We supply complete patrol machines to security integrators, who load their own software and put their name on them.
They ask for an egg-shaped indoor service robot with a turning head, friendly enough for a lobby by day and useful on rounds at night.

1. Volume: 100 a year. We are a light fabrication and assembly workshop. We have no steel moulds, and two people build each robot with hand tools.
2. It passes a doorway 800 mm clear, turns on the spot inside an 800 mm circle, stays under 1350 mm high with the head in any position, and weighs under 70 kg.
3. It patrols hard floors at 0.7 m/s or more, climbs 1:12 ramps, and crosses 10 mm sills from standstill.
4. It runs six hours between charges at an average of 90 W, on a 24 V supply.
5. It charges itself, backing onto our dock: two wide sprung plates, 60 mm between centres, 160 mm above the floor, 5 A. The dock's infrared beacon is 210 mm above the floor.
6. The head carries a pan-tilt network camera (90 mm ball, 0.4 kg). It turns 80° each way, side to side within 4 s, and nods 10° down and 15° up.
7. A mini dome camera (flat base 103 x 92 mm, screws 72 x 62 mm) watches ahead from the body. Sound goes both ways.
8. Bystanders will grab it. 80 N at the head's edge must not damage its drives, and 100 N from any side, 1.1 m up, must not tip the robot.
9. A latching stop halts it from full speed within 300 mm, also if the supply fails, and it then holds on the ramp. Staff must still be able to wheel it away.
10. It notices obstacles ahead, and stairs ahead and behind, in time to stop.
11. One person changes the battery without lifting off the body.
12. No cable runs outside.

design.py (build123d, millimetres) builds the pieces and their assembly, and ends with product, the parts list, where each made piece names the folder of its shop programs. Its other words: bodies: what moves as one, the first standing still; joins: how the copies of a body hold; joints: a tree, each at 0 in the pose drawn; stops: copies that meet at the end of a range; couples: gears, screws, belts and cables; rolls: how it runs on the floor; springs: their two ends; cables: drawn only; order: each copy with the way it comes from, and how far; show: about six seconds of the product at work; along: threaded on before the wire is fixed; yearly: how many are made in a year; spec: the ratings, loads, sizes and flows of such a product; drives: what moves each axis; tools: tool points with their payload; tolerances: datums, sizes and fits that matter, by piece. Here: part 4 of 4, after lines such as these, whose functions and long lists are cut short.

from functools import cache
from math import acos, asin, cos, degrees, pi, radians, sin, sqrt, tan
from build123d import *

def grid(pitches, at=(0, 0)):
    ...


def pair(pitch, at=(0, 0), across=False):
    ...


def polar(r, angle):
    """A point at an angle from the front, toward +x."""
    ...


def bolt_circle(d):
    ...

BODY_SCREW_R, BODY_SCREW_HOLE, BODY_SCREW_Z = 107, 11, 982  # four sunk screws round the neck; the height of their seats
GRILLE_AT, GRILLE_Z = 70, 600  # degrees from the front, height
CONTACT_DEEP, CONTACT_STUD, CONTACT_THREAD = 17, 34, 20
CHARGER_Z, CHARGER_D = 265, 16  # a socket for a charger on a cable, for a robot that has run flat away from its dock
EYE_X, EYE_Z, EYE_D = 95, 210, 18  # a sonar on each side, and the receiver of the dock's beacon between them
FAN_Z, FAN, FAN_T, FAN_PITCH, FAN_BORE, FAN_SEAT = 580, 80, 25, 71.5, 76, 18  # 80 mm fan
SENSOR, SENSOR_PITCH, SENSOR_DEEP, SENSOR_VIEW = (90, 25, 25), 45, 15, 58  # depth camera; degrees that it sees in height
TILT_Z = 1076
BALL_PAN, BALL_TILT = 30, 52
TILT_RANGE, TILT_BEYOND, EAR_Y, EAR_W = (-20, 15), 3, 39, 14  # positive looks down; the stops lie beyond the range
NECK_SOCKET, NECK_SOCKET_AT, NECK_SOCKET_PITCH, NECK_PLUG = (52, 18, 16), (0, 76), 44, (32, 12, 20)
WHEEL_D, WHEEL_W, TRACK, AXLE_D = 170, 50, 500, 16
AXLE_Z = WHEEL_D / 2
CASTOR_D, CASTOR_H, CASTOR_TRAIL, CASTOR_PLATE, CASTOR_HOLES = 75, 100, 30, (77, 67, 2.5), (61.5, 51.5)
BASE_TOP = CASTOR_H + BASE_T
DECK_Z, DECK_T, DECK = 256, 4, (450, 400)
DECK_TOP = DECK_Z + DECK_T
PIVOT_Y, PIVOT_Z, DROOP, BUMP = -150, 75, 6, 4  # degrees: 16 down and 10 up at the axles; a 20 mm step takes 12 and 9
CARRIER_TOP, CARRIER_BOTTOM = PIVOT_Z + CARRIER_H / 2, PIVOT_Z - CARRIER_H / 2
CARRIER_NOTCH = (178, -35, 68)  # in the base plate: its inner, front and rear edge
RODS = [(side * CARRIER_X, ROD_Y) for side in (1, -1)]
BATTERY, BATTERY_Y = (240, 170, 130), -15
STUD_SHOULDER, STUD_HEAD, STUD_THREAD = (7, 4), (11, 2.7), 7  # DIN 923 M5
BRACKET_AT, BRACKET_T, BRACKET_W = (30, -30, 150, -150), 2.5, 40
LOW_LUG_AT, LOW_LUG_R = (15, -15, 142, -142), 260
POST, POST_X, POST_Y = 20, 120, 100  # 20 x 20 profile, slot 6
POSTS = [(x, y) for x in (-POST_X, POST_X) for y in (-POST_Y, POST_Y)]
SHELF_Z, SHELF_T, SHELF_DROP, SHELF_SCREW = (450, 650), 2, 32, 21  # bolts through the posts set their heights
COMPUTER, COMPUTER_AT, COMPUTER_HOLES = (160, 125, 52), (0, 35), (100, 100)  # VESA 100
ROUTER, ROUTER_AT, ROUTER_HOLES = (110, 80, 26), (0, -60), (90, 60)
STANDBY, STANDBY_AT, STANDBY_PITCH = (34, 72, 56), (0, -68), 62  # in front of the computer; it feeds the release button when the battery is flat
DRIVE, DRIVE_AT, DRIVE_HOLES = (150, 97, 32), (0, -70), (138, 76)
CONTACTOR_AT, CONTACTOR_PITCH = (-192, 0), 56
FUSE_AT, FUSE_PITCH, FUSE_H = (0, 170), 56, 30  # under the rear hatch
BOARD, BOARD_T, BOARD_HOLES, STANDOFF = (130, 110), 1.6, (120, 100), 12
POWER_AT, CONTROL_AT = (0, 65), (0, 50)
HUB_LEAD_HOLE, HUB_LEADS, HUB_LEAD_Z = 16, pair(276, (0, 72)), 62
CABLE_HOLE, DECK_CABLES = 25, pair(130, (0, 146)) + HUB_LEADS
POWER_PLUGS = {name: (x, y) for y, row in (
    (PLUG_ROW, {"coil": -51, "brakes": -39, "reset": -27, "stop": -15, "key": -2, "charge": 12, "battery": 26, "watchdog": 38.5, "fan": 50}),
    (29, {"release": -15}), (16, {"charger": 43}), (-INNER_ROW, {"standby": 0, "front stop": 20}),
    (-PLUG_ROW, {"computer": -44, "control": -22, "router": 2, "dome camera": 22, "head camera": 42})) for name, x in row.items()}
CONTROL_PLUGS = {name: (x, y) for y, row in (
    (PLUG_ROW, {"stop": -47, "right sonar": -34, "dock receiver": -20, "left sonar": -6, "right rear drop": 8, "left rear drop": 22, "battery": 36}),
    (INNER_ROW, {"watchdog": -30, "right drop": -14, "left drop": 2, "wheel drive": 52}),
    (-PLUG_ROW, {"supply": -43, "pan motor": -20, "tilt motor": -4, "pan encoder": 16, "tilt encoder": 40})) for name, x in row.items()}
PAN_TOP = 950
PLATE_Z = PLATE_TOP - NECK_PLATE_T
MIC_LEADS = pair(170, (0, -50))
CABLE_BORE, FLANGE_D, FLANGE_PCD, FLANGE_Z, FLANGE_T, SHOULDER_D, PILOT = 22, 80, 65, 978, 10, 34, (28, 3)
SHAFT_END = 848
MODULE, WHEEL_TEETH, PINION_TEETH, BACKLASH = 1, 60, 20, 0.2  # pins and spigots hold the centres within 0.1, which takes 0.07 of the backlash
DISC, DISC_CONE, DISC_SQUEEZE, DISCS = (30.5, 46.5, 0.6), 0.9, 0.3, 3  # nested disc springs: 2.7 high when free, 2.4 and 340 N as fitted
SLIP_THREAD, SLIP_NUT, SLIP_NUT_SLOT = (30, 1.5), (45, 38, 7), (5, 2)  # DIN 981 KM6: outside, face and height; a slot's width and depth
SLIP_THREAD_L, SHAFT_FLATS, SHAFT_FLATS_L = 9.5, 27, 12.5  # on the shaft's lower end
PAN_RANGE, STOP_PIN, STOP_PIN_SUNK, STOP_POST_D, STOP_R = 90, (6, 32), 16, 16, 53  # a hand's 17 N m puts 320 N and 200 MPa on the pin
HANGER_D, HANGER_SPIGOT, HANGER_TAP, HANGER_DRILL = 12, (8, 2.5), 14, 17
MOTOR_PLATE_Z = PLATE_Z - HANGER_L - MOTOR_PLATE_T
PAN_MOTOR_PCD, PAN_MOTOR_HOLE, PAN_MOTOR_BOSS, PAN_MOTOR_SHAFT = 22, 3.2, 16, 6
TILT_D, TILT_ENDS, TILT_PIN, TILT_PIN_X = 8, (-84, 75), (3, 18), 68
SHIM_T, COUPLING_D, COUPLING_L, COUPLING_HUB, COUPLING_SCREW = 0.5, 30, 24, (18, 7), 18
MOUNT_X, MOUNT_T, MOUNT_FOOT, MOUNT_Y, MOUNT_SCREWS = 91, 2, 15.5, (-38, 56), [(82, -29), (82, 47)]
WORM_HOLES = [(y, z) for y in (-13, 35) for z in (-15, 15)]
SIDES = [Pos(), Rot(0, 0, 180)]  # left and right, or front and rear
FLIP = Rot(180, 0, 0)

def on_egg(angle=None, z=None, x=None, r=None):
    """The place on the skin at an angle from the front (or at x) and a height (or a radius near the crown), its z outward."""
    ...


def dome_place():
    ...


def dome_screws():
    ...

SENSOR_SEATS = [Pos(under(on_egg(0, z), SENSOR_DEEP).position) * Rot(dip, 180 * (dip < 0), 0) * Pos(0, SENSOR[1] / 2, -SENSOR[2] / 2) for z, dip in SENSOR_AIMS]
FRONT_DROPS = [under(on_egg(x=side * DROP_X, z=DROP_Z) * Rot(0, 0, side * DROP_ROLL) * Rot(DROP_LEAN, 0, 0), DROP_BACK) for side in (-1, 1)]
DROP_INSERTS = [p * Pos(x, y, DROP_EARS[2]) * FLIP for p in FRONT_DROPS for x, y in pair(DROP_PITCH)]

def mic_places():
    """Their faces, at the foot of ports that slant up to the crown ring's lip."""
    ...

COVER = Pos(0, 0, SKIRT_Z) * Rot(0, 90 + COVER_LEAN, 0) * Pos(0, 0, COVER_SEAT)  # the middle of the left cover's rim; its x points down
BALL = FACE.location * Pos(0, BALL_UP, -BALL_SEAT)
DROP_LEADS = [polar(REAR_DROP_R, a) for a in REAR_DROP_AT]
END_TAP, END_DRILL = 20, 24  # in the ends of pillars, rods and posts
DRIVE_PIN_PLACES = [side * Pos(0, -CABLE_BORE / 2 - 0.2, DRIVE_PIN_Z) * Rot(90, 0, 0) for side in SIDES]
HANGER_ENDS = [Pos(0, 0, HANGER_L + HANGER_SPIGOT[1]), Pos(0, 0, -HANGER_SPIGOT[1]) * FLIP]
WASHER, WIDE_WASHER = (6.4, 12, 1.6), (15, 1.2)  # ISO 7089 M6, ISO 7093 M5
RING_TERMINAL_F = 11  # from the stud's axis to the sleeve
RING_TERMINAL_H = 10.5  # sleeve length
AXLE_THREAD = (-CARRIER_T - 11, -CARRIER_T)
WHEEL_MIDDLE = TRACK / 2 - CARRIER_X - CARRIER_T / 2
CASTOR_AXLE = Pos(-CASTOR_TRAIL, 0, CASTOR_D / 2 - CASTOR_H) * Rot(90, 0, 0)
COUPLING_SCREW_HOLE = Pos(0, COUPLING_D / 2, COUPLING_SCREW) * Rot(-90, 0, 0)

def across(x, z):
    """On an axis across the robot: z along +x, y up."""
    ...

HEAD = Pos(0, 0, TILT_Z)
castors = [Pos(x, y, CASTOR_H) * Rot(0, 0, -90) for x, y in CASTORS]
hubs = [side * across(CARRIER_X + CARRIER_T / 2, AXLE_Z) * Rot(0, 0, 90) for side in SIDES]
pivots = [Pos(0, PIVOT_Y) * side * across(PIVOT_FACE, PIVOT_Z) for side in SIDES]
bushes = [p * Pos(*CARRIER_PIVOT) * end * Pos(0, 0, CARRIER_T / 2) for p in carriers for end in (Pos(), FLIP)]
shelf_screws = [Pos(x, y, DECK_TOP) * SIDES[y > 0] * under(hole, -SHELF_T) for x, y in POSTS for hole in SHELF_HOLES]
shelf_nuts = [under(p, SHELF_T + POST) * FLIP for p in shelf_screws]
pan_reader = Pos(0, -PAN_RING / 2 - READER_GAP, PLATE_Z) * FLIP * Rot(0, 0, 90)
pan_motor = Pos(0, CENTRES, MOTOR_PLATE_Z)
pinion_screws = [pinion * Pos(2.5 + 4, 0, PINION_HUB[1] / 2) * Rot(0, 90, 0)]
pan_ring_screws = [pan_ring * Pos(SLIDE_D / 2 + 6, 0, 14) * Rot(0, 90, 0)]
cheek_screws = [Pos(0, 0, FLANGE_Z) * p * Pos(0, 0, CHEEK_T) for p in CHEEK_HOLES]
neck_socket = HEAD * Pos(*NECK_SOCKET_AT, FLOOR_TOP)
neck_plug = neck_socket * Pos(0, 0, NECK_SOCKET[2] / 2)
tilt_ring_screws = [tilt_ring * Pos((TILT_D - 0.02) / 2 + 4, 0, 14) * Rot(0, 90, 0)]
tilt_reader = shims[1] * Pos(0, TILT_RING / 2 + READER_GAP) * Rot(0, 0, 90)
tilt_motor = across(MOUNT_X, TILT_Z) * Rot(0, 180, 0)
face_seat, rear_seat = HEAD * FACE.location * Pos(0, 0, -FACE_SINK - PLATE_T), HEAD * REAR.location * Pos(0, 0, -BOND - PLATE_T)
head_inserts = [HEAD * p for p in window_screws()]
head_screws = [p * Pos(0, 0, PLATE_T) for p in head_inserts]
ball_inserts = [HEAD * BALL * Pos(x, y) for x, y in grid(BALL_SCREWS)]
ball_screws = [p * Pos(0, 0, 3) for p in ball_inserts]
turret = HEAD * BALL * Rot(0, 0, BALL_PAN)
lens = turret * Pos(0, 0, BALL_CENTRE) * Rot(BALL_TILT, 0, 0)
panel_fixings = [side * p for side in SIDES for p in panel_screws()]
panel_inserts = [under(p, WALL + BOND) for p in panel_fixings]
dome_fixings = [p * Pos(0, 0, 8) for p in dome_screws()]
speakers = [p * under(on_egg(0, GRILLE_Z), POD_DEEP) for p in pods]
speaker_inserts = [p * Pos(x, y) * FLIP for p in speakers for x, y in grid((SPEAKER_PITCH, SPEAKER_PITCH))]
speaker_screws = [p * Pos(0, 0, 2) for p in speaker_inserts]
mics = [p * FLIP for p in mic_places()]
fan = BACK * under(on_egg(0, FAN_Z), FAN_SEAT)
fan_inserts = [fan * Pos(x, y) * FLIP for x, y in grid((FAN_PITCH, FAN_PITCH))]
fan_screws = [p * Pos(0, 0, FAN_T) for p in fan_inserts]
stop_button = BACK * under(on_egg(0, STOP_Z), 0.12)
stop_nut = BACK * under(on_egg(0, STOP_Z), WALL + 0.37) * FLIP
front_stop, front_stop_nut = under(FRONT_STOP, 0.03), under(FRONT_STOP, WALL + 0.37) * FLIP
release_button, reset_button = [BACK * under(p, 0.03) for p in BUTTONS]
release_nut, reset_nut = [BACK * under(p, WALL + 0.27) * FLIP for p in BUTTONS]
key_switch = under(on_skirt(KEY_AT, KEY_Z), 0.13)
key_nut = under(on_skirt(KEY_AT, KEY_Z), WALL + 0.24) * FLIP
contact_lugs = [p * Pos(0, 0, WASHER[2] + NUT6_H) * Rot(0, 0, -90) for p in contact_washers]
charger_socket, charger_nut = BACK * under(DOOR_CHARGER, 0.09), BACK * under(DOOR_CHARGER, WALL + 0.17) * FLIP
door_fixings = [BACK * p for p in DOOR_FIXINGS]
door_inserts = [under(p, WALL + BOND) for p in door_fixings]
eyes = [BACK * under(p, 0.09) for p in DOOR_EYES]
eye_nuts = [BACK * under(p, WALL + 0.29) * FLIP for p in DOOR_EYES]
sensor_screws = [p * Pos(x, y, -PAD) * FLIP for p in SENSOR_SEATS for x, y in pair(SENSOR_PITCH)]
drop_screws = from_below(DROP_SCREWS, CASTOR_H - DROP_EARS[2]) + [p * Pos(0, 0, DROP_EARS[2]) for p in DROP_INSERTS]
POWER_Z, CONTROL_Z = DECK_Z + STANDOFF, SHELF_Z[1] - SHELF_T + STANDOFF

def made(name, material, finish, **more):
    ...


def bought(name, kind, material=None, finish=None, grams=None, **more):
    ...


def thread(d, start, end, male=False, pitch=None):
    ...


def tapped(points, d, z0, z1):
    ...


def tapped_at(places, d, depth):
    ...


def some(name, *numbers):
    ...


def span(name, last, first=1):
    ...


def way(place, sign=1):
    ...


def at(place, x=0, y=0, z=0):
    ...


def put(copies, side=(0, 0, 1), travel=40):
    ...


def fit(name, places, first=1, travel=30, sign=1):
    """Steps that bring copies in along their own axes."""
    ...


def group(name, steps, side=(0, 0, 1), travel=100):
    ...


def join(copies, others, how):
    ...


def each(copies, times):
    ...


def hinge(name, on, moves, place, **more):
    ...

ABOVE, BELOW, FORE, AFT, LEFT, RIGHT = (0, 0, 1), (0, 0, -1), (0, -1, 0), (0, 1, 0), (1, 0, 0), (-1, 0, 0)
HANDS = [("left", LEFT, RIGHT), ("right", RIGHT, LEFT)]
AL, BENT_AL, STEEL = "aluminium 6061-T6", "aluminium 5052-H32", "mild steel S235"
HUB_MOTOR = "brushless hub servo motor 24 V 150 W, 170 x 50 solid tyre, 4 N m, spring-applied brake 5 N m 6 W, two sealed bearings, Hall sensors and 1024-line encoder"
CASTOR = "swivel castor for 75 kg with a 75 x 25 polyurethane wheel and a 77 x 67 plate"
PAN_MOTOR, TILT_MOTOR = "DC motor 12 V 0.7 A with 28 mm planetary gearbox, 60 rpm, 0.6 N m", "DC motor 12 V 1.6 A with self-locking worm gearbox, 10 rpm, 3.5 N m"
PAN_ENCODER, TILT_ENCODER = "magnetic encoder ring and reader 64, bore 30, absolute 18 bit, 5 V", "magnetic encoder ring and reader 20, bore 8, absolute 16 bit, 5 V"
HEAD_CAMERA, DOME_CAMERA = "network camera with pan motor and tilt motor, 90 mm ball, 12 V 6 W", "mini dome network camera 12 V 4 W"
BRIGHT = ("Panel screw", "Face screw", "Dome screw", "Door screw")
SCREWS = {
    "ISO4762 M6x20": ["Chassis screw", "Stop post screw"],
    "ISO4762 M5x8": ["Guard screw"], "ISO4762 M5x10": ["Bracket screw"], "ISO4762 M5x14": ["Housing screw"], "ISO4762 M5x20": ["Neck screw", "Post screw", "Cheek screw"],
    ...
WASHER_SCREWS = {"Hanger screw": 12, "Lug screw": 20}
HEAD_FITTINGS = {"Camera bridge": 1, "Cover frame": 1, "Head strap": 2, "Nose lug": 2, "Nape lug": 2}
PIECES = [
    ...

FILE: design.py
    made("Neck plate", AL, "aluminium"), made("Pan housing", AL, "aluminium"), made("Bearing spacer", AL, "aluminium"), made("Inner spacer", AL, "aluminium"),
    made("Hanger", AL, "aluminium", threads=tapped_at(HANGER_ENDS, 5, HANGER_TAP)), made("Stop post", AL, "aluminium", threads=tapped_at([FLIP], 6, END_TAP)),
    made("Pan shaft", "steel C45", "blackened steel", threads=[thread(SLIP_THREAD[0], (0, 0, SHAFT_END), (0, 0, SHAFT_END + SLIP_THREAD_L), True, SLIP_THREAD[1])]),
    made("Pan wheel", "acetal (POM)", "white plastic"), made("Pan pinion", "steel C45", "blackened steel"),
    made("Neck post", AL, "black paint"), made("Yoke cheek", AL, "aluminium"), made("Cradle block", AL, "aluminium"),
    made("Tilt shaft", "stainless steel 303", "stainless steel"), made("Head floor", STEEL, "black paint"),
    made("Charging contact", "brass C360", "nickel", threads=[thread(6, (0, 0, -CONTACT_STUD), (0, 0, CONTACT_THREAD - CONTACT_STUD), male=True)]), made("Power board", "FR4", "green plastic"), made("Control board", "FR4", "green plastic"),
    made("Slip hub", "stainless steel 303", "stainless steel"), made("Pressure plate", "stainless steel 304", "stainless steel"),  # their faces are bare and dry, and must not rust
    *[bought(name, kind, finish=name in BRIGHT and "stainless steel") for kind, names in SCREWS.items() for name in names],
    *[bought(name, f"socket screw M5 x {length} with captive 15 mm washer, class 8.8", "steel", "zinc steel", 3 + length // 6, threads=[thread(5, (0, 0, 0), (0, 0, WIDE_WASHER[1] - length), male=True)]) for name, length in WASHER_SCREWS.items()],
    bought("Guard stud", "flat head shoulder screw DIN 923 M5, shoulder 7 x 4", "steel", "zinc steel", 4.2, threads=[thread(5, (0, 0, 0), (0, 0, -STUD_THREAD), male=True)]),
    bought("Castor bolt", "hexagon bolt M6 x 10 with captive washer, class 8.8", "steel", "zinc steel", 6, threads=[thread(6, (0, 0, 0), (0, 0, WASHER[2] - 10), male=True)]),
    bought("Castor plate", CASTOR, "zinc steel", "zinc steel", 153), bought("Castor fork", CASTOR, "zinc steel", "zinc steel", 194), bought("Castor wheel", CASTOR, "rubber", "grey plastic", 87),
    bought("Hub motor stator", HUB_MOTOR, "steel", "steel", 2050, threads=[thread(AXLE_D, (0, 0, AXLE_THREAD[0]), (0, 0, AXLE_THREAD[1]), True, 1.5)]),
    bought("Hub motor rotor", HUB_MOTOR, "aluminium", "aluminium", 1150), bought("Tyre", HUB_MOTOR, "rubber", "black rubber", 420),
    bought("Guide bush", "wrapped bush 12 x 14 x 12, steel, bronze and PTFE", "bronze", "bronze", 4), bought("Thrust washer", "thrust washer 12 x 24 x 1.5, steel, bronze and PTFE", "bronze", "bronze", 4),
    bought("Pivot screw", "shoulder screw 12 x 40, M10, ISO 7379, 12.9", "alloy steel 12.9", "blackened steel", 58, threads=[thread(10, (0, 0, -3), (0, 0, -16), male=True)]),
    bought("Stop washer", "large washer ISO 7094 M6, 22 x 2", "steel", "zinc steel", 5.4),
    bought("Battery", "LiFePO4 battery pack 24 V 30 Ah with protection board, thermistor and RS-485 charge gauge", "ABS", "blue plastic", 7000),
    bought("Standby battery", "LiFePO4 battery pack 24 V 0.5 Ah with protection board", "ABS", "blue plastic", 190, threads=tapped(pair(STANDBY_PITCH, across=True), 3, 0, 7)),
    bought("Wheel drive", "dual hub motor servo drive 24 V, 15 A a channel, 30 A peak, RS-485, enable input, and a brake supply of its own that is passed straight to both motors", "aluminium", "black anodised aluminium", 450, threads=tapped(grid(DRIVE_HOLES), 4, 0, 7)),
    bought("Contactor", "DC contactor 50 A, coil 24 V 2 W", "PBT", "black plastic", 130, threads=tapped(pair(CONTACTOR_PITCH, across=True), 4, 0, 7)),
    bought("Main fuse", "thermal fuse breaker 30 A 32 V with off lever", "PA6", "black plastic", 60, threads=tapped(pair(FUSE_PITCH), 4, 0, 7)),
    bought("Computer", "fanless computer 9 to 36 V 25 W with 2 x 5 W audio amplifier", "aluminium", "dark grey anodised aluminium", 1200, threads=tapped(grid(COMPUTER_HOLES), 4, 0, 7)),
    bought("Router", "wireless router with four ports, 12 V 4 W", "steel", "dark grey paint", 240, threads=tapped(grid(ROUTER_HOLES), 3, 0, 7)),
    bought("Depth sensor", "infrared depth camera, USB 5 V 2 W", "aluminium", "aluminium", 75, threads=tapped(pair(SENSOR_PITCH), 3, 0, 7)),
    bought("Drop sensor", "infrared time-of-flight distance sensor, 0.03 to 2 m, 100 Hz, 5 V 0.15 W", "ABS", "black plastic", 8),
    bought("Sonar", "ultrasonic distance sensor M18, 0.03 to 2 m, 5 V 0.1 W", "PBT", "black plastic", 14, threads=[thread(EYE_D, (0, 0, 0), (0, 0, -14), True, 1)]),
    bought("Dock receiver", "infrared receiver M18 for a dock's left and right beam, 5 V 0.01 W", "PBT", "black plastic", 10, threads=[thread(EYE_D, (0, 0, 0), (0, 0, -14), True, 1)]),
    bought("Sensor nut", "panel nut M18 x 1", "PBT", "black plastic", 1.3, threads=[thread(EYE_D, (0, 0, 0), (0, 0, 4), pitch=1)]),
    bought("Charger socket", "keyed panel socket M16 with two sunk female contacts, 7 A", "zinc", "nickel", 12, threads=[thread(CHARGER_D, (0, 0, 0), (0, 0, -10), True, 1)]),
    bought("Charger socket nut", "panel nut M16 x 1", "brass", "nickel", 2.5, threads=[thread(CHARGER_D, (0, 0, 0), (0, 0, 3), pitch=1)]),
    bought("Contact lug", "crimp ring terminal M6, blue, 1.5-2.5 mm2", "copper, tinned", "tin", 1.06), bought("Lug sleeve", "crimp ring terminal M6, blue, 1.5-2.5 mm2", "pvc", "blue plastic", 0.09),
    bought("Contact spring washer", "spring lock washer M6, DIN 127 B, 6.1 x 11.8 x 1.6", "spring steel", "zinc steel", 0.8),
    bought("Shelf nut", "hexagon nut M5 with captive 15 mm washer, class 8", "steel", "zinc steel", 2.6, threads=tapped([(0, 0)], 5, WIDE_WASHER[1], WIDE_WASHER[1] + 4.7)),
    bought("Grommet", "push-in rubber grommet for a 25 mm hole, 25 x 19, 4 mm panel", "rubber", "black rubber", 2.8),

    bought("Neck grommet", "push-in rubber grommet for a 25 mm hole, 25 x 19, 3 mm panel", "rubber", "black rubber", 2.6),
    bought("Base grommet", "push-in rubber grommet for a 16 mm hole, 16 x 10, 8 mm panel", "rubber", "black rubber", 2),
    bought("Pan bearing inner", "ball bearing 6906-2RS, 30 x 47 x 9", "bearing steel", "steel", 16), bought("Pan bearing outer", "ball bearing 6906-2RS, 30 x 47 x 9", "bearing steel", "steel", 32),
    bought("Bore circlip", "bore circlip DIN 472 47 x 1.75", "spring steel", "blackened steel", 6.5, flexible=True), bought("Shaft circlip", "shaft circlip DIN 471 30 x 1.5", "spring steel", "blackened steel", 3.2, flexible=True),
    bought("Pan encoder ring", PAN_ENCODER, "steel", "blackened steel", 220, threads=[thread(4, (21, 0, 14), (15, 0, 14))]), bought("Pan encoder reader", PAN_ENCODER, "zinc", "zinc", 32),
    bought("Tilt encoder ring", TILT_ENCODER, "steel", "blackened steel", 29, threads=[thread(3, (7.5, 0, 14), (4, 0, 14))]), bought("Tilt encoder reader", TILT_ENCODER, "zinc", "zinc", 32),
    bought("Pan motor", PAN_MOTOR, "steel", "steel", 171, threads=tapped(bolt_circle(PAN_MOTOR_PCD), 3, 0, -5)), bought("Pan motor shaft", PAN_MOTOR, "steel", "steel", 5),
    bought("Tilt motor", TILT_MOTOR, "zinc alloy", "zinc", 390, threads=tapped([(-y, z) for y, z in WORM_HOLES], 4, 0, -8)), bought("Tilt motor shaft", TILT_MOTOR, "steel", "steel", 19),
    bought("Disc spring", "ball bearing disc spring for 6204, 46.5 x 30.5 x 0.6, 1.5 mm free, 153 N", "spring steel", "blackened steel", 4.6),
    bought("Slip nut", "slotted lock nut DIN 981 KM6, M30 x 1.5, 45 x 7", "steel", "blackened steel", 43, threads=[thread(SLIP_THREAD[0], (0, 0, 0), (0, 0, SLIP_NUT[2]), pitch=SLIP_THREAD[1])]),
    bought("Shim", "shim ring 8 x 12 x 0.5", "steel", "steel", 0.3),
    bought("Coupling", "flexible slip coupling 30 x 24, bores 8, sprung friction linings set to 5 N m", "steel", "blackened steel", 85, threads=tapped_at([COUPLING_SCREW_HOLE], 5, (COUPLING_D - TILT_D) / 2)),
    bought("Neck socket", "keyed 20-way socket, 3 A a pin", "PBT", "black plastic", 14, threads=tapped(pair(NECK_SOCKET_PITCH), 3, 0, 7)), bought("Neck plug", "keyed 20-way plug with latch, 3 A a pin", "PBT", "black plastic", 10),
    bought("Head camera base", HEAD_CAMERA, "PC", "black plastic", 150), bought("Head camera turret", HEAD_CAMERA, "PC", "#2c2e33 plastic", 110), bought("Head camera ball", HEAD_CAMERA, "PC", "#101216 plastic", 140),
    bought("Dome camera", DOME_CAMERA, "aluminium", "#e8e8e2 paint", 370), bought("Dome bubble", DOME_CAMERA, "PC", "#30343c plastic", 30),
    bought("Speaker", "loudspeaker 8 ohm 5 W, 66 mm square frame", "zinc steel", "zinc steel", 138), bought("Microphone", "electret microphone 9.7 x 4.5 with screened two-core lead", "aluminium", "black felt", 0.7),
    bought("Fan", "axial fan 80 x 80 x 25, 12 V 2 W, 64 m3/h", "PBT", "black plastic", 75),
    bought("Stop button", "emergency stop button 22 mm, 40 mm head, twist release, 2 NC, 10 A", "PA6", "red plastic", 55, threads=[thread(22, (0, 0, 0), (0, 0, -14), True, 1.5)]),
    bought("Stop button nut", "fixing ring M22 x 1.5", "PA6", "grey plastic", 4, threads=[thread(22, (0, 0, 0), (0, 0, 6), pitch=1.5)]),
    *[bought(name, "momentary push button 19 mm, 1 NO, 24 V 2 A", "stainless steel", "stainless steel", 20, threads=[thread(19, (0, 0, 0), (0, 0, -14), True, 1)]) for name in ("Reset button", "Release button")],
    bought("Key switch", "key switch 19 mm with key, 24 V 10 A", "zinc", "nickel", 45, threads=[thread(19, (0, 0, 0), (0, 0, -18), True, 1)]),
    *[bought(name, "panel nut M19 x 1", "brass", "nickel", 3, threads=[thread(19, (0, 0, 0), (0, 0, 3), pitch=1)]) for name in ("Key switch nut", "Reset button nut", "Release button nut")],
]

CRADLE = {"Wheel carrier": 2, "Cross beam": 1, "Beam pin": 4, "Beam screw": 4, "Guide bush": 4, "Hub motor stator": 2, "Axle nut": 2, "Axle set screw": 4}
BODIES = {"chassis": ["Base plate-1"], "cradle": [copy for name, count in CRADLE.items() for copy in span(name, count)]}
JOINTS = [hinge("suspension", "chassis", "cradle", pivots[0], range=[-DROOP, BUMP])]  # the wheels hang down over a dip
STOPS = [{"joint": "suspension", "at": end, "between": ["Wheel carrier-1", buffer]} for end, buffer in ((-DROOP, "Buffer-3"), (BUMP, "Buffer-1"))]
SPRINGS = [{"copy": f"Suspension spring-{k}", "from": ["cradle", [x, y, CARRIER_TOP]], "to": ["chassis", [x, y, DECK_Z]]} for k, (x, y) in enumerate(RODS, 1)]
DRIVES, WHEELS, WHEEL_UNITS = [], [], []
for k, (hand, outward, inward) in enumerate(HANDS, 1):
    BODIES[f"{hand} wheel"] = [f"Hub motor rotor-{k}", f"Tyre-{k}"]
    JOINTS.append({"name": f"{hand} wheel", "type": "hinge", "on": "cradle", "moves": f"{hand} wheel", "at": at(hubs[k - 1], z=WHEEL_MIDDLE), "axis": LEFT})
    DRIVES.append({"joint": f"{hand} wheel", "by": [f"Hub motor stator-{k}", f"Hub motor rotor-{k}"], "rated": 4, "peak": 10, "speed": 505, "brake": True})  # the two brakes hold 118 N; a 1:12 ramp asks 48
    WHEELS.append([f"{hand} wheel", f"Tyre-{k}"])
    WHEEL_UNITS += group(f"{hand} wheel unit", [
        put(f"Wheel carrier-{k}"), *fit("Guide bush", bushes[2 * k - 2:2 * k], 2 * k - 1), put(span("Beam pin", 2 * k, 2 * k - 1), BELOW),
        put([f"Hub motor stator-{k}", f"Hub motor rotor-{k}", f"Tyre-{k}"], outward, 60), put(f"Axle nut-{k}", inward), put(span("Axle set screw", 2 * k, 2 * k - 1)),
        put(f"Pivot screw-{k}", outward, 70), put(f"Thrust washer-{k}", inward), put(f"Pivot block-{k}", inward),
    ], ABOVE, 130)
for k, place in enumerate(castors, 1):
    BODIES[f"castor {k} fork"], BODIES[f"castor {k} wheel"] = [f"Castor fork-{k}"], [f"Castor wheel-{k}"]
    JOINTS += [hinge(f"castor {k} swivel", "chassis", f"castor {k} fork", place), hinge(f"castor {k} wheel", f"castor {k} fork", f"castor {k} wheel", place * CASTOR_AXLE)]
    WHEELS.append([f"castor {k} wheel", f"Castor wheel-{k}"])
BODIES["pan drive"] = ["Pan motor shaft-1", "Pan pinion-1", "Pinion screw-1"]
BODIES["neck"] = [
    *[f"{name}-1" for name in ("Pan shaft", "Inner spacer", "Shaft circlip", "Pan encoder ring", "Pan ring screw", "Slip hub", "Pan wheel", "Pressure plate", "Slip nut", "Stop pin", "Neck post", "Neck collar", "Neck hood", "Tilt shaft", "Coupling", "Tilt pin", "Coupling screw", "Tilt motor shaft", "Tilt encoder ring", "Tilt ring screw")],
    *span("Pan bearing inner", 2), *span("Pan pin", 2), *span("Disc spring", DISCS), *span("Neck screw", 4), *span("Yoke cheek", 2), *span("Cheek pin", 2), *span("Cheek screw", 2), *span("Clamp screw", 2), *span("Tilt bearing inner", 2), *span("Shim", 2),
]
BODIES["head"] = [
    *[f"{name}-1" for name in ("Head floor", "Head shell", "Chin tray", "Neck socket", "Neck plug", "Faceplate", "Head cover", "Motor mount", "Tilt motor", "Tilt encoder reader", "Head camera base")],
    *span("Cradle block", 2), *span("Block pin", 4), *span("Block screw", 4), *span("Socket screw", 2), *span("Tilt bearing outer", 2), *span("Tilt motor screw", 4), *span("Mount screw", 2), *span("Reader screw", 4, 3),
    *span("Floor screw", 4), *span("Head insert", 8), *span("Face screw", 8), *span("Camera insert", 4), *span("Camera screw", 4),
    *[copy for name, count in HEAD_FITTINGS.items() for copy in span(name, count)],
]
BODIES["camera turret"], BODIES["camera ball"] = ["Head camera turret-1"], ["Head camera ball-1"]
JOINTS += [
    hinge("pan", "chassis", "neck", Pos(0, 0, PAN_TOP), range=[-PAN_RANGE, PAN_RANGE]),
    hinge("pan motor", "chassis", "pan drive", pan_motor),
    hinge("tilt", "neck", "head", across(0, TILT_Z), range=list(TILT_RANGE)),
    hinge("camera pan", "head", "camera turret", turret, range=[-170 - BALL_PAN, 170 - BALL_PAN]),
    hinge("camera tilt", "camera turret", "camera ball", lens * Rot(0, 90, 0), range=[-BALL_TILT, 75 - BALL_TILT]),
]
DRIVES += [
    {"joint": "pan", "by": ["Pan motor-1", "Pan motor shaft-1"], "rated": 1.6, "peak": 3.2, "speed": 60},  # 0.6 N m x 3 x 0.9
    {"joint": "tilt", "by": ["Tilt motor-1", "Tilt motor shaft-1"], "rated": 3.5, "peak": 4.3, "speed": 30},  # the worm locks itself; the bridge limits it to 1.9 A
    {"joint": "camera pan", "by": ["Head camera base-1", "Head camera turret-1"], "rated": 0.04, "peak": 0.08, "speed": 60},
    {"joint": "camera tilt", "by": ["Head camera turret-1", "Head camera ball-1"], "rated": 0.04, "peak": 0.08, "speed": 50},
]

JOINS = [
    *join(span("Buffer", 4), 2 * ["Base plate-1"] + span("Stop washer", 2), "glue"), *join(span("Guide bush", 4) + span("Beam pin", 4), 2 * each(span("Wheel carrier", 2), 2), "press"),
    *join(span("Grommet", 4), "Deck-1", "snap"), *join(span("Base grommet", 2), "Base plate-1", "snap"), ["Neck grommet-1", "Motor plate-1", "snap"], ["Battery pad-1", "Battery guard-1", "glue"],
    *join(span("Clinch nut", 14), 10 * ["Deck-1"] + span("Shell bracket", 4), "press"), *join(span("Standoff", 8), each(["Deck-1", "Upper shelf-1"], 4), "press"),
    *join(span("Pan bearing inner", 2), "Pan shaft-1", "press"), *join([*span("Pan pin", 2), "Stop pin-1"], "Pan shaft-1", "press"), *join(span("Housing pin", 2), "Neck plate-1", "press"),
    *join(span("Tilt bearing outer", 2), span("Cradle block", 2), "press"), ["Tilt pin-1", "Tilt shaft-1", "press"], ["Tilt pin-1", "Coupling-1", "press"],
    *join(span("Tilt bearing inner", 2), "Tilt shaft-1", "glue"),  # a weak retainer, wicked in last: the shaft can be tapped out
    *join(span("Block pin", 4), each(some("Cradle block", 2, 1), 2), "press"), *join(span("Cheek pin", 2), span("Yoke cheek", 2), "press"), ["Neck plug-1", "Neck socket-1", "snap"],
    # The clamps are tightened fully, and hold 20 N m. A hand on the head slips the coupling, which spares the worm;
    # the encoder's ring stays with the yoke, so it reads the head's true angle.
    *join(span("Yoke cheek", 2), "Tilt shaft-1", "clamp"),
    *join(span("Upper skirt lug", 4) + span("Lower skirt lug", 4), 2 * each(["Front skirt-1", "Rear skirt-1"], 2), "glue"),
    ["Door frame-1", "Rear skirt-1", "glue"], *join(span("Door insert", 4), "Door frame-1", "press"), ["Contact block-1", "Battery door-1", "glue"],
    *join(span("Lower cover lug", 4), each(span("Wheel cover", 2), 2), "glue"), *join(span("Upper cover lug", 2) + span("Hub cap", 2), 2 * span("Wheel cover", 2), "glue"),
    ["Body half-1", "Body half-2", "glue"], *[link for half in span("Body half", 2) for link in join(["Crown ring-1", *span("Seam strap", 2), *span("Upper strap", 2)], half, "glue")],
    *join(span("Body foot", 4), each(span("Body half", 2), 2), "glue"), *join(span("Panel frame", 2), span("Body half", 2), "glue"), *join(span("Speaker pod", 2), "Body half-1", "glue"),
    *join(span("Microphone", 2), "Crown ring-1", "glue"), *join(["Dome backplate-1", "Sensor hood-1"], "Belly panel-1", "glue"), ["Fan duct-1", "Rear hatch-1", "glue"],
    *join(span("Speaker insert", 8), each(span("Speaker pod", 2), 4), "press"), *join(span("Panel insert", 16), each(span("Panel frame", 2), 8), "press"),
    *join(span("Dome insert", 4), "Dome backplate-1", "press"), *join(span("Fan insert", 4), "Fan duct-1", "press"), *join(span("Drop sensor insert", 4), "Sensor hood-1", "press"),
    ["Head shell-1", "Chin tray-1", "glue"], *join(["Camera bridge-1", "Cover frame-1"], "Head shell-1", "glue"),
    *[link for half in ("Head shell-1", "Chin tray-1") for name in ("Head strap", "Nose lug", "Nape lug") for link in join(span(name, 2), half, "glue")],
    *join(span("Head insert", 4) + span("Camera insert", 4), "Camera bridge-1", "press"), *join(span("Head insert", 8, 5), "Cover frame-1", "press"),
]

# Dowel holes are drilled 0.2 under. A fixture lines the pieces up, they are screwed together, and the holes are reamed through both;
# they are then parted, deburred, and kept as a numbered set. The fixtures hold the housing's bore to the hangers' holes,
# both blocks' bearing seats on one mandrel, and both carriers' pivot bores on one bar.
REAMED_TOGETHER = [["Pan housing", "Neck plate"], ["Cradle block", "Head floor"], ["Wheel carrier", "Cross beam"]]


def inward_of(angle):
    return (*[round(-v, 5) for v in polar(1, angle)], 0)


def skirt_steps(k, skirt, fittings):
    return [put(skirt), *fittings, *[put(f"{name}-{n}", inward_of(angles[n - 1])) for name, angles in (("Upper skirt lug", BRACKET_AT), ("Lower skirt lug", LOW_LUG_AT)) for n in (2 * k - 1, 2 * k)]]


def half_steps(k, inward):
    frame = group(f"frame {k}", [put(f"Panel frame-{k}"), *fit("Panel insert", panel_inserts[8 * k - 8:8 * k], 8 * k - 7)], inward, 60)
    return [put(f"Body half-{k}"), *frame, *[put(f"Body foot-{n}", inward_of(BRACKET_AT[n - 1])) for n in (2 * k - 1, 2 * k)]]


def post_steps(k):
    """A post is laid against the ears of both shelves, and bolted."""
    return [put(f"Post-{k}", LEFT if POSTS[k - 1][0] > 0 else RIGHT), *fit("Shelf screw", shelf_screws[2 * k - 2:2 * k], 2 * k - 1), *fit("Shelf nut", shelf_nuts[2 * k - 2:2 * k], 2 * k - 1)]


# Service, with the robot standing: the main fuse's lever, both boards, the computer and the pan motor through hatch and belly panel.
# Behind its door the battery is unplugged, the guard's two screws are undone, and both slide out backward; they go back in as they do here.
# The head lifts off after its plug and the two cheek screws, and the body after the four screws in its crown; the other shells' screws then lie open from above.
ORDER = [
    put("Base plate-1"),
    *[put([f"Castor plate-{k}", f"Castor fork-{k}", f"Castor wheel-{k}"], BELOW) for k in range(1, 5)],
    *[{"put": [f"Castor bolt-{4 * k + n}" for k in range(4) for n in bolts], "path": [[0, 0, -14], [aside, 0, 0], [0, 0, -100]]} for bolts, aside in (((1, 2), -15), ((3, 4), 15))],
    put(span("Base grommet", 2)), put(span("Drop sensor", 2), BELOW), put(span("Drop sensor screw", 4), BELOW),
    put(span("Pillar", 8)), put(span("Chassis screw", 8), BELOW, 22), put(span("Buffer", 2), BELOW),
    *group("cradle", [put("Cross beam-1"), *WHEEL_UNITS, put(span("Beam screw", 4), BELOW)], BELOW, 180), put(span("Chassis screw", 24, 21)),
    put(span("Suspension spring", 2)), put(span("Guard stud", 2)),
    *group("battery", [put("Battery-1"), *group("guard", [put("Battery guard-1"), put("Battery pad-1", BELOW, 140)], ABOVE, 140)], AFT, 430), put(span("Guard screw", 2)),
    *group("tower", [
        put("Deck-1"), put(span("Clinch nut", 10), BELOW), put(span("Standoff", 4), BELOW), put(span("Grommet", 4)),
        put(["Wheel drive-1", "Contactor-1", "Main fuse-1"]), put(span("Unit screw", 8), BELOW), put("Power board-1"), put(span("Board screw", 4)),
        *[step for k in range(1, 5) for step in group(f"bracket {k}", [put(f"Shell bracket-{k}"), put(f"Clinch nut-{10 + k}", BELOW)], ABOVE, 40)],
        put(span("Bracket screw", 8)),
        *group("rack", [
            put("Post-1"),
            *group("lower shelf", [put("Lower shelf-1"), put("Computer-1"), put(span("Computer screw", 4), BELOW), put("Standby battery-1"), put(span("Standby screw", 2), BELOW)], LEFT, 40),
            put("Shelf screw-1", FORE), put("Shelf nut-1", AFT),
            *group("upper shelf", [put("Upper shelf-1"), put(span("Standoff", 8, 5), BELOW), put(["Router-1", "Control board-1"]), put(span("Router screw", 4), BELOW), put(span("Board screw", 8, 5))], LEFT, 40),
            put("Shelf screw-2", FORE), put("Shelf nut-2", AFT), *post_steps(2), *post_steps(3), *post_steps(4),
        ]),
        put(span("Post screw", 4), BELOW), put(span("Guide rod", 2), BELOW), put(span("Chassis screw", 18, 17)),
    ], ABOVE, 220),
    put(span("Chassis screw", 16, 9)),
    # The chassis stands on a trestle, and the springs are slack until the cradle is lifted for its lower stops
    *[step for k in (1, 2) for step in group(f"stop {k}", [put(f"Stop washer-{k}"), put(f"Buffer-{k + 2}")], BELOW, 20)], put(span("Chassis screw", 20, 19), BELOW, 22),
    *group("pan unit", [
        put("Neck plate-1"), put(span("Housing pin", 2)), put("Pan housing-1"), put(span("Housing screw", 4)),
        put(["Pan bearing inner-1", "Pan bearing outer-1"], ABOVE, 70), put("Bearing spacer-1", ABOVE, 60), put("Inner spacer-1", ABOVE, 60), put(["Pan bearing inner-2", "Pan bearing outer-2"]), put("Bore circlip-1"),
        put("Pan shaft-1", ABOVE, 120), put("Stop pin-1", FORE), put(span("Stop post", 2)), put(span("Stop post screw", 2), BELOW),
        put("Shaft circlip-1", BELOW, 60), put("Pan encoder ring-1", BELOW, 60), *fit("Pan ring screw", pan_ring_screws),
        put("Pan encoder reader-1", BELOW), put(span("Reader screw", 2), BELOW), put("Slip hub-1", BELOW), *fit("Pan pin", DRIVE_PIN_PLACES),
        # With the shaft against its stop, the nut is drawn up until the wheel slips at 3.4 to 3.8 N m; thread locker is then wicked into it
        put("Pan wheel-1", BELOW), put("Pressure plate-1", BELOW), *[put(disc, BELOW) for disc in span("Disc spring", DISCS)], put("Slip nut-1", BELOW),
        put(span("Hanger", 3), BELOW), put(span("Hanger screw", 3)),
        *group("pan motor", [put(["Pan motor-1", "Pan motor shaft-1"]), put("Motor plate-1"), put("Neck grommet-1"), put(span("Pan motor screw", 4)), put("Pan pinion-1"), *fit("Pinion screw", pinion_screws)], BELOW, 40),
        put(span("Hanger screw", 6, 4), BELOW), put("Neck post-1"), put("Neck collar-1", ABOVE, 70), put(span("Neck screw", 4)),
        put(span("Crown post", 4)), put(span("Post screw", 12, 9), BELOW),
    ], ABOVE, 150),
    put(span("Post screw", 8, 5)),
    *group("front skirt", skirt_steps(1, "Front skirt-1", [*fit("Key switch", [key_switch], travel=50), *fit("Key switch nut", [key_nut], travel=50)]), FORE, 320),
    *group("rear skirt", skirt_steps(2, "Rear skirt-1", group("door frame", [put("Door frame-1"), *fit("Door insert", door_inserts)], FORE, 70)), AFT, 320),
    *[step for k, (hand, outward, inward) in enumerate(HANDS, 1) for step in group(f"{hand} cover", [
        put(f"Wheel cover-{k}"), put([*span("Lower cover lug", 2 * k, 2 * k - 1), f"Upper cover lug-{k}"], inward), put(f"Hub cap-{k}", way(SIDES[k - 1] * COVER)),
    ], outward, 120)],
    put(span("Lug screw", 14)),
    *group("door", [
        put("Battery door-1"), put("Contact block-1", FORE), put(span("Charging contact", 2), AFT), put(span("Contact washer", 2), FORE), put(span("Contact nut", 2), FORE),
        *[put([f"Contact lug-{k}", f"Lug sleeve-{k}"], FORE) for k in (1, 2)], put(span("Contact spring washer", 2), FORE), put(span("Contact nut", 4, 3), FORE), *fit("Charger socket", [charger_socket]), *fit("Charger socket nut", [charger_nut]),
        *fit("Sonar", eyes[:2], travel=40), *fit("Dock receiver", eyes[2:], travel=40), *fit("Sensor nut", eye_nuts, travel=40),
    ], AFT, 70),
    *fit("Door screw", door_fixings),
    *group("body", [
        *half_steps(1, AFT),
        *[step for k, angle in ((1, -GRILLE_AT), (2, GRILLE_AT)) for step in group(f"speaker {k}", [
            put(f"Speaker pod-{k}"), *fit("Speaker insert", speaker_inserts[4 * k - 4:4 * k], 4 * k - 3), *fit("Speaker", speakers[k - 1:k], k, sign=-1), *fit("Speaker screw", speaker_screws[4 * k - 4:4 * k], 4 * k - 3),
        ], inward_of(angle), 60)],
        *group("rear half", half_steps(2, FORE), AFT, 60),
        *fit("Upper strap", [on_egg(angle, r=2 * BODY_SCREW_R) for angle in (-90, 90)], sign=-1), put("Seam strap-1", LEFT), put("Seam strap-2", RIGHT),
        *group("crown", [put("Crown ring-1"), *fit("Microphone", mics)], BELOW, 80),
    ], ABOVE, 750),
    put(span("Body screw", 4)),
    *group("belly", [
        put("Belly panel-1"), *group("backplate", [put("Dome backplate-1"), *fit("Dome insert", dome_screws())], way(dome_place(), -1), 30),
        put(["Dome camera-1", "Dome bubble-1"], way(dome_place())), *fit("Dome screw", dome_fixings),
        *group("sensors", [
            put("Sensor hood-1"), *fit("Drop sensor insert", DROP_INSERTS), *fit("Drop sensor", FRONT_DROPS, 3, sign=-1), *fit("Drop sensor screw", drop_screws[4:], 5),
            *fit("Depth sensor", [p * Rot(-90, 0, 0) for p in SENSOR_SEATS]), *fit("Depth sensor screw", sensor_screws),
        ], AFT, 30),
        *fit("Stop button", [front_stop], 2, travel=60), *fit("Stop button nut", [front_stop_nut], 2, travel=60),
    ], FORE, 60),
    *group("hatch", [
        put("Rear hatch-1"), *group("duct", [put("Fan duct-1"), *fit("Fan insert", fan_inserts)], FORE, 30), *fit("Fan", [fan], sign=-1), *fit("Fan screw", fan_screws, travel=40),
        *fit("Stop button", [stop_button], travel=60), *fit("Stop button nut", [stop_nut], travel=60), *fit("Reset button", [reset_button], travel=40), *fit("Reset button nut", [reset_nut], travel=40),
        *fit("Release button", [release_button], travel=40), *fit("Release button nut", [release_nut], travel=40),
    ], AFT, 90),
    *fit("Panel screw", panel_fixings),
    *group("head", [
        put("Head floor-1"), put("Neck socket-1"), put(span("Socket screw", 2), BELOW),
        *[step for k, (hand, outward, inward) in enumerate(HANDS, 1) for step in group(f"{hand} block", [
            put(f"Cradle block-{k}"), put(span("Block pin", 6 - 2 * k, 5 - 2 * k), BELOW), put([f"Tilt bearing inner-{k}", f"Tilt bearing outer-{k}"], outward),
        ], ABOVE, 30)],
        put(span("Block screw", 4), BELOW), put("Neck hood-1", ABOVE, 100),
        *[step for k, (hand, outward, inward) in enumerate(HANDS, 1) for step in group(f"{hand} cheek", [put(f"Yoke cheek-{k}"), put(f"Cheek pin-{k}", inward)], ABOVE, 100)],
        *group("tilt shaft", [put("Tilt shaft-1"), put("Coupling-1", LEFT), put("Tilt pin-1", FORE, 60), put("Shim-1", RIGHT, 160)], LEFT, 170),
        put("Shim-2", RIGHT), put("Tilt encoder ring-1", RIGHT), *fit("Tilt ring screw", tilt_ring_screws), put("Tilt encoder reader-1", RIGHT), put(span("Reader screw", 4, 3), RIGHT),
        *group("tilt motor", [put(["Tilt motor-1", "Tilt motor shaft-1"]), put("Motor mount-1", RIGHT), put(span("Tilt motor screw", 4), RIGHT)], LEFT, 40),
        put(span("Mount screw", 2)), put("Coupling screw-1"),
        {"group": "head shell", "steps": [
            put("Chin tray-1"), put(span("Nose lug", 2) + span("Nape lug", 2)),
            *group("upper half", [
                put("Head shell-1"),
                *group("cover frame", [put("Cover frame-1"), *fit("Head insert", head_inserts[4:], 5)], way(rear_seat, -1), 15),
                *group("bridge", [put("Camera bridge-1"), *fit("Head insert", head_inserts[:4]), *fit("Camera insert", ball_inserts)], way(face_seat, -1), 15),
            ], ABOVE, 60),
            put("Head strap-1", RIGHT), put("Head strap-2", LEFT),
        ]},
        {"put": ["@head shell"], "path": [[0, 0, 3.3], [16, 11, 0], [0, 0, 110]]},
        put(span("Floor screw", 4), ABOVE, 15),
        put(["Head camera base-1", "Head camera turret-1", "Head camera ball-1"], way(turret), 90), *fit("Camera screw", ball_screws),
        put("Faceplate-1", way(face_seat), 60), *fit("Face screw", head_screws[:4]),
    ], ABOVE, 60),
    # The shaft has lined the cheeks up before they are screwed to the post; the clamps come last
    *fit("Cheek screw", cheek_screws), put(span("Clamp screw", 2), ABOVE, 60), put("Neck plug-1"),
    put("Head cover-1", way(rear_seat)), *fit("Face screw", head_screws[4:], 5),
]


def cable(d, colour, *corners):
    """A lead along corners, rounded to 3.5 diameters. A body's name among them starts the run that it carries; the lead hangs free round the corners on both sides of it."""
    body, spots, owners = "chassis", [], []
    for corner in corners:
        if isinstance(corner, str):
            body = corner
        else:
            spots.append(Vector(*corner))
            owners.append(body)
    ways = [(b - a).normalized() for a, b in zip(spots, spots[1:])]
    through = [(owners[0], spots[0], ways[0])]
    for k in range(1, len(spots) - 1):
        lead = 3.5 * d * tan(radians(ways[k - 1].get_angle(ways[k])) / 2)
        if owners[k] == owners[k - 1]:
            through.append((owners[k], spots[k] - ways[k - 1] * lead, ways[k - 1]))
        if owners[k] == owners[k + 1]:
            through.append((owners[k], spots[k] + ways[k] * lead, ways[k]))
    through.append((owners[-1], spots[-1], ways[-1]))
    return {"d": d, "finish": colour + " plastic", "through": [[on, [round(v, 1) for v in p], [round(v, 3) for v in w]] for on, p, w in through]}


def plug(board_at, board_z, place, height, shift=0):
    """Up out of a plug on a board, to a height."""
    x, y = board_at[0] + place[0] + shift, board_at[1] + place[1]
    return [(x, y, board_z + BOARD_T + 1), (x, y, height)]


def power(name, height, shift=0):
    return plug(POWER_AT, POWER_Z, POWER_PLUGS[name], height, shift)


def control(name, height):
    return plug(CONTROL_AT, CONTROL_Z, CONTROL_PLUGS[name], height)


def riser(place, start, end, shift=(0, 0)):
    return [(place[0] + shift[0], place[1] + shift[1], z) for z in (start, end)]


def port(size, centre, z, side, y, reach):
    """Out of a unit's side."""
    return [(side * size[0] / 2, centre[1] + y, z), (side * reach, centre[1] + y, z)]


def computer(side, y, reach=POST_X):
    return port(COMPUTER, COMPUTER_AT, SHELF_Z[0] + 20, side, y, reach)


def router(side, y, reach=POST_X):
    return port(ROUTER, ROUTER_AT, SHELF_Z[1] + 13, side, y, reach)


def lane(start, end):
    """Between two heights beside the shelves, to or from a port."""
    return [(end[-1][0], end[-1][1], start), *end[::-1]]


def behind(place, x, y, start, end):
    return [at(place, x, y, -start), at(place, x, y, -end)]


def up_the_neck(x, y, low, pin):
    """Through the hollow pan shaft, behind the tilt shaft, and in a loose arch down to a pin of the neck plug."""
    arch = TILT_Z + 45
    return [
        (x, y, low), (x, y, MOTOR_PLATE_Z), "neck", (x, y, FLANGE_Z + 40), (x, y, TILT_Z - 30), (x, y + 16, TILT_Z - 8), (x, y + 20, arch),
        "head", (pin, NECK_SOCKET_AT[1], arch), at(neck_plug, pin, 0, NECK_PLUG[2]),
    ]


def from_socket(x):
    return [at(neck_socket, x, NECK_SOCKET[1] / 2, 10), at(neck_socket, x, 34, 12)]


def camera_lead(colour, x, pin):
    return cable(3.5, colour, "head", *from_socket(pin), (pin - 22, 96, TILT_Z + 28), (pin - 24, 15, TILT_Z + 72), *behind(HEAD * BALL, x, 0, -5, 9.5)[::-1])


def hub_lead(k, side):
    x, y = HUB_LEADS[side > 0]
    end = port(DRIVE, DRIVE_AT, DRIVE_Z, side, 0, abs(x))
    return cable(6, "black", "cradle", at(hubs[k], z=10), (side * (CARRIER_NOTCH[0] - 6), 0, AXLE_Z), (side * 100, 0, HUB_LEAD_Z), "chassis", (x, y, HUB_LEAD_Z), (x, y, 305), *end[::-1])


def up_the_back(start, x, name, height):
    """Past the deck's rear edge and behind the shelves, to the control board."""
    return cable(3, "grey", *start, *riser((x, 215), 320, height), *control(name, height)[::-1])


DRIVE_Z, DRIVE_BACK, SOCKET_Y, SOCKET_Z = DECK_TOP + 14, DRIVE_AT[1] + DRIVE[1] / 2, BATTERY_Y + BATTERY[1] / 2 + 10, BASE_TOP + 100
FUSE_TOP, STUD_Z = DECK_TOP + FUSE_H, DECK_TOP + 60

# Rails. Battery 24 V, 30 A main fuse: through the contactor to the wheel drive (2 x 15 A, 4 mm2), and to the power board (10 A fuse, key switch).
#   Power board: 24 V 1.1 A computer; 12 V 3 A for the control board and, each behind a fuse of its own, cameras, router and fan;
#   charging 5 A from the contacts through a fuse and two diodes, or from the charger socket through a fuse.
#   Control board: 5 V 0.5 A controller, encoders, drop sensors, sonars and dock receiver.
# Stop chain, 24 V: key switch, 3 A fuse, both stop buttons, and two force-guided relays in series. They hold themselves once the reset button is pressed, for as long as the controller pulses its watchdog.
#   The reset passes a break contact of each, so a welded relay allows no new start. The controller reads the chain's output (in the watchdog lead), and the contactor by the wheel drive's supply voltage.
#   It feeds the contactor's coil, the wheel drive's enable and both brakes (0.5 A), and the 12 V 3 A of the neck motors, whose capacitors are kept charged.
#   The brakes have a switch of their own behind it, so a reset leaves them set. The controller lifts them (in the watchdog lead) once the wheel drive holds both wheels, and sets them to park or if the drive trips.
#   If it opens or the supply fails, the drives are cut at once and the springs brake the robot at 2 m/s2. The rear button's second contact tells the controller, and the chain's output tells it of the front one.
# Release button: while it is held, it feeds the brakes alone from ahead of the key switch, so that a stopped or switched-off robot can be wheeled away; with a flat battery the standby battery feeds it, which is kept charged from the main one through a diode and a resistor.
# Hub motors, with their brakes, Hall sensors and encoders: wheel drive, one lead each. The control board commands it over RS-485, and stops it when a wheel's current shows a knock.
# Pan motor (1.4 A peak) and tilt motor (1.9 A peak): a DRV8871 bridge each on the control board, which also reads both encoders.
# Docking: the control board reads the dock receiver and the sonars, the contacts' voltage (in the watchdog lead), and the battery's current and charge (RS-485).
# Cameras: 12 V from the power board, network from the router. Both depth sensors (USB), speakers and microphones: computer. Fan: power board. The head's four leads part at the neck plug.
# The leads are tied to the posts, and those to hatch, door and belly panel have a loop to lay these aside; ties and loops are not drawn
CABLES = [
    cable(4.5, "red", (102, SOCKET_Y, SOCKET_Z), (102, 110, SOCKET_Z), *riser(DECK_CABLES[1], SOCKET_Z, 335, (5, 0)), *riser(FUSE_AT, 335, FUSE_TOP, (26, 0))),
    cable(4.5, "red", *riser(FUSE_AT, FUSE_TOP, 345, (-28, 0)), (-165, 135, 345), *riser(CONTACTOR_AT, 350, STUD_Z, (0, 9))),
    cable(4.5, "red", *riser(CONTACTOR_AT, STUD_Z, 355, (0, -9)), (-110, -2, 300), (-50, 0, DRIVE_Z), (-50, DRIVE_BACK, DRIVE_Z)),
    cable(4.5, "black", (95, SOCKET_Y, SOCKET_Z), (95, 110, SOCKET_Z), *riser(DECK_CABLES[1], SOCKET_Z, 295, (-1, -5)), (88, 0, DRIVE_Z), (30, 0, DRIVE_Z), (30, DRIVE_BACK, DRIVE_Z)),
    cable(3, "red", *riser(FUSE_AT, FUSE_TOP, 325, (-22, 0)), *power("battery", 325, -2)[::-1]),
    cable(3, "black", (89, SOCKET_Y, SOCKET_Z), (89, 105, SOCKET_Z), *riser(DECK_CABLES[1], SOCKET_Z, 305, (-6, 0)), *power("battery", 305, 2)[::-1]),
    cable(3, "grey", (96, SOCKET_Y, SOCKET_Z - 25), (96, 115, SOCKET_Z - 25), *riser(DECK_CABLES[1], SOCKET_Z - 25, 700, (0, 6)), *control("battery", 700)[::-1]),
    cable(3.5, "yellow", *power("brakes", 325), *lane(325, port(DRIVE, DRIVE_AT, DRIVE_Z, -1, 35, 100))),
    cable(3, "yellow", *power("reset", 355), *riser((-20, 185), 355, 630), *behind(reset_button, 0, 0, 30, 60)[::-1]),
    cable(3, "yellow", *power("release", 372), *riser((30, 178), 372, 630), *behind(release_button, 0, 0, 30, 60)[::-1]),
    cable(3.5, "yellow", *power("watchdog", 365), *riser((38, 140), 365, 745), *control("watchdog", 745)[::-1]),
    cable(3.5, "grey", *power("coil", 315), (-160, 35, 315), (-160, 0, 275), (CONTACTOR_AT[0] + 19, 0, 275)),
    cable(5, "grey", *behind(key_switch, 0, 0, 30, 52), (-200, -200, 335), (-155, -60, 370), (-150, 45, 335), *power("key", 335)[::-1]),

    *[cable(3, colour, at(p, RING_TERMINAL_F + RING_TERMINAL_H, 0, 2), at(p, 2 * z - 560, 0, 2), *riser(DECK_CABLES[0], 2 * z - 400, z, (-shift, shift)), *power("charge", z, shift / 2)[::-1])
      for p, colour, shift, z in zip(contact_lugs, ("red", "black"), (-4, 4), (305, 315))],
    cable(5, "black", *behind(charger_socket, 0, 0, 16, 50), (46, 235, 350), *power("charger", 350)[::-1]),
    cable(4, "yellow", *power("stop", 340), *riser((8, 190), 340, 690), *behind(stop_button, -5, 0, 47, 72)[::-1]),
    cable(3, "yellow", *control("stop", 700), *behind(stop_button, 5, 0, 47, 80)[::-1]),
    cable(4, "yellow", *power("front stop", 432), *riser((-POST_X, -74), 432, 585), (-84, -74, 585), *behind(front_stop, 0, 0, 47, 72)[::-1]),
    cable(3, "red", *power("standby", 418), *lane(418, port(STANDBY, STANDBY_AT, SHELF_Z[0] + 10, -1, 10, POST_X))),
    cable(3, "black", *power("fan", 325), *riser((25, 200), 325, 545), *behind(fan, -25, -37, FAN_T, 55)[::-1]),
    cable(4, "black", *power("computer", 345), *lane(345, computer(-1, -7))),
    cable(5, "black", *power("control", 360), *riser((-POST_X, 42), 360, 705), *control("supply", 705)[::-1]),
    cable(3.5, "black", *power("router", 375), *lane(375, router(-1, 25))),
    cable(3.5, "black", *power("dome camera", 390), *riser((-POST_X, -45), 390, 695), (-3, -120, 690), *behind(dome_place(), -3, 0, -7, 40)[::-1]),
    cable(3.5, "black", *power("head camera", 405), *riser((-POST_X, 10), 405, 790), *up_the_neck(-2.4, -4, 790, -4)), camera_lead("black", -2.4, -4),
    cable(3.5, "blue", *router(1, -25, 80), (80, -85, 780), *up_the_neck(2.4, -4, 780, 4)), camera_lead("blue", 2.4, 4),
    cable(3.5, "blue", *router(1, -35, 72), (72, -95, 700), (3, -150, 690), *behind(dome_place(), 3, 0, -7, 40)[::-1]),
    cable(3.5, "blue", *router(1, 25), *computer(1, -50)[::-1]),
    cable(4, "grey", *port(BOARD, CONTROL_AT, CONTROL_Z + 7, 1, 0, POST_X), *computer(1, 15)[::-1]),
    *[cable(4, "grey", *[at(p, 36, y, SENSOR[2] / 2) for y in (SENSOR[1] / 2, 45)], (x, -80, SHELF_Z[0] + 20), (x, COMPUTER_AT[1] - COMPUTER[1] / 2, SHELF_Z[0] + 20)) for p, x in zip(SENSOR_SEATS, (42, -42))],
    cable(4, "grey", *port(DRIVE, DRIVE_AT, DRIVE_Z, 1, 35, 105), (105, -35, 335), *riser((POST_X, 25), 365, 695), *control("wheel drive", 695)[::-1]),
    hub_lead(0, 1), hub_lead(1, -1),
    *[cable(3, "grey", *behind(p, 0, 0, 0, 25), (x, -150, z), *control(name, z)[::-1]) for p, x, name, z in zip(FRONT_DROPS, (-40, 40), ("right drop", "left drop"), (715, 725))],
    *[up_the_back(riser(hole, CASTOR_H, 290), x, name, z) for hole, x, name, z in zip(DROP_LEADS, (70, -70), ("left rear drop", "right rear drop"), (712, 738))],
    *[up_the_back(behind(p, 0, 0, 30, 60), x, name, z) for p, x, name, z in zip(eyes, (55, -55, -42), ("left sonar", "right sonar", "dock receiver"), (730, 706, 720))],
    cable(3.5, "red", *control("pan motor", 735), *behind(pan_motor, -8, 0, 71, 95)[::-1]),
    cable(3.5, "grey", *control("pan encoder", 745), (16, -95, 745), (0, -95, PLATE_Z - 5), at(pan_reader, 25, 0, 5)),
    cable(4, "red", *control("tilt motor", 775), *up_the_neck(3, 3, 800, 12)), cable(4, "red", "head", *from_socket(12), (MOUNT_X + 8, 112, TILT_Z), at(tilt_motor, -92, 0, -8)),
    cable(3.5, "grey", *control("tilt encoder", 752), *up_the_neck(-3, 3, 752, -12)),
    cable(3.5, "grey", "head", *from_socket(-12), (-69, 96, TILT_Z + 20), (-69, 35, TILT_Z + 60), at(tilt_reader, 50, 0, 5), at(tilt_reader, 25, 0, 5)),
    *[cable(3, "black", *behind(p, 0, -25, 8, 75), (side * 100, -58, 520), (side * 62, -58, SHELF_Z[0] + 20), (side * 62, COMPUTER_AT[1] - COMPUTER[1] / 2, SHELF_Z[0] + 20)) for p, side in zip(speakers, (-1, 1))],
    *[cable(3, "grey", *behind(p, 0, 0, 4.5, 25), *riser(hole, 935, 860), *lane(815, computer(side, -35))) for p, hole, side in zip(mic_places(), MIC_LEADS, (-1, 1))],
]

product = {
    "name": "Egg-shaped patrol robot",
    "yearly": 100,
    "pieces": {name: entry for piece in PIECES for name, entry in piece.items()},
    "bodies": BODIES,
    "joins": JOINS,
    "tolerances": {"together": REAMED_TOGETHER},
    "joints": JOINTS,
    "stops": STOPS,
    "springs": SPRINGS,
    "couples": [{"follows": "pan motor", "drive": "pan", "ratio": -WHEEL_TEETH / PINION_TEETH, "between": ["Pan pinion-1", "Pan wheel-1"]}],
    "drives": DRIVES,
    "rolls": {"along": FORE, "wheels": WHEELS},
    "tools": [{"on": "Head camera base-1", "at": at(lens), "payload_kg": 0}],  # it carries nothing but its cameras
    "cables": CABLES,
    "order": ORDER,
    "show": [
        {"move": {"roll": 600, "tilt": 12}, "seconds": 1.6},
        {"move": {"pan": 75, "tilt": 15, "camera pan": -BALL_PAN}, "seconds": 1.3},
        {"move": {"pan": -75, "tilt": -15, "camera tilt": 15}, "seconds": 2.5},
        {"move": {"roll": 1000, "pan": 0, "tilt": 0, "camera pan": 0, "camera tilt": 0}, "seconds": 1.3},
    ],
    "spec": {"size": [None, None, 1200], "grams": 55000, "volts": 24, "watts": 90, "run_hours": 6},
}
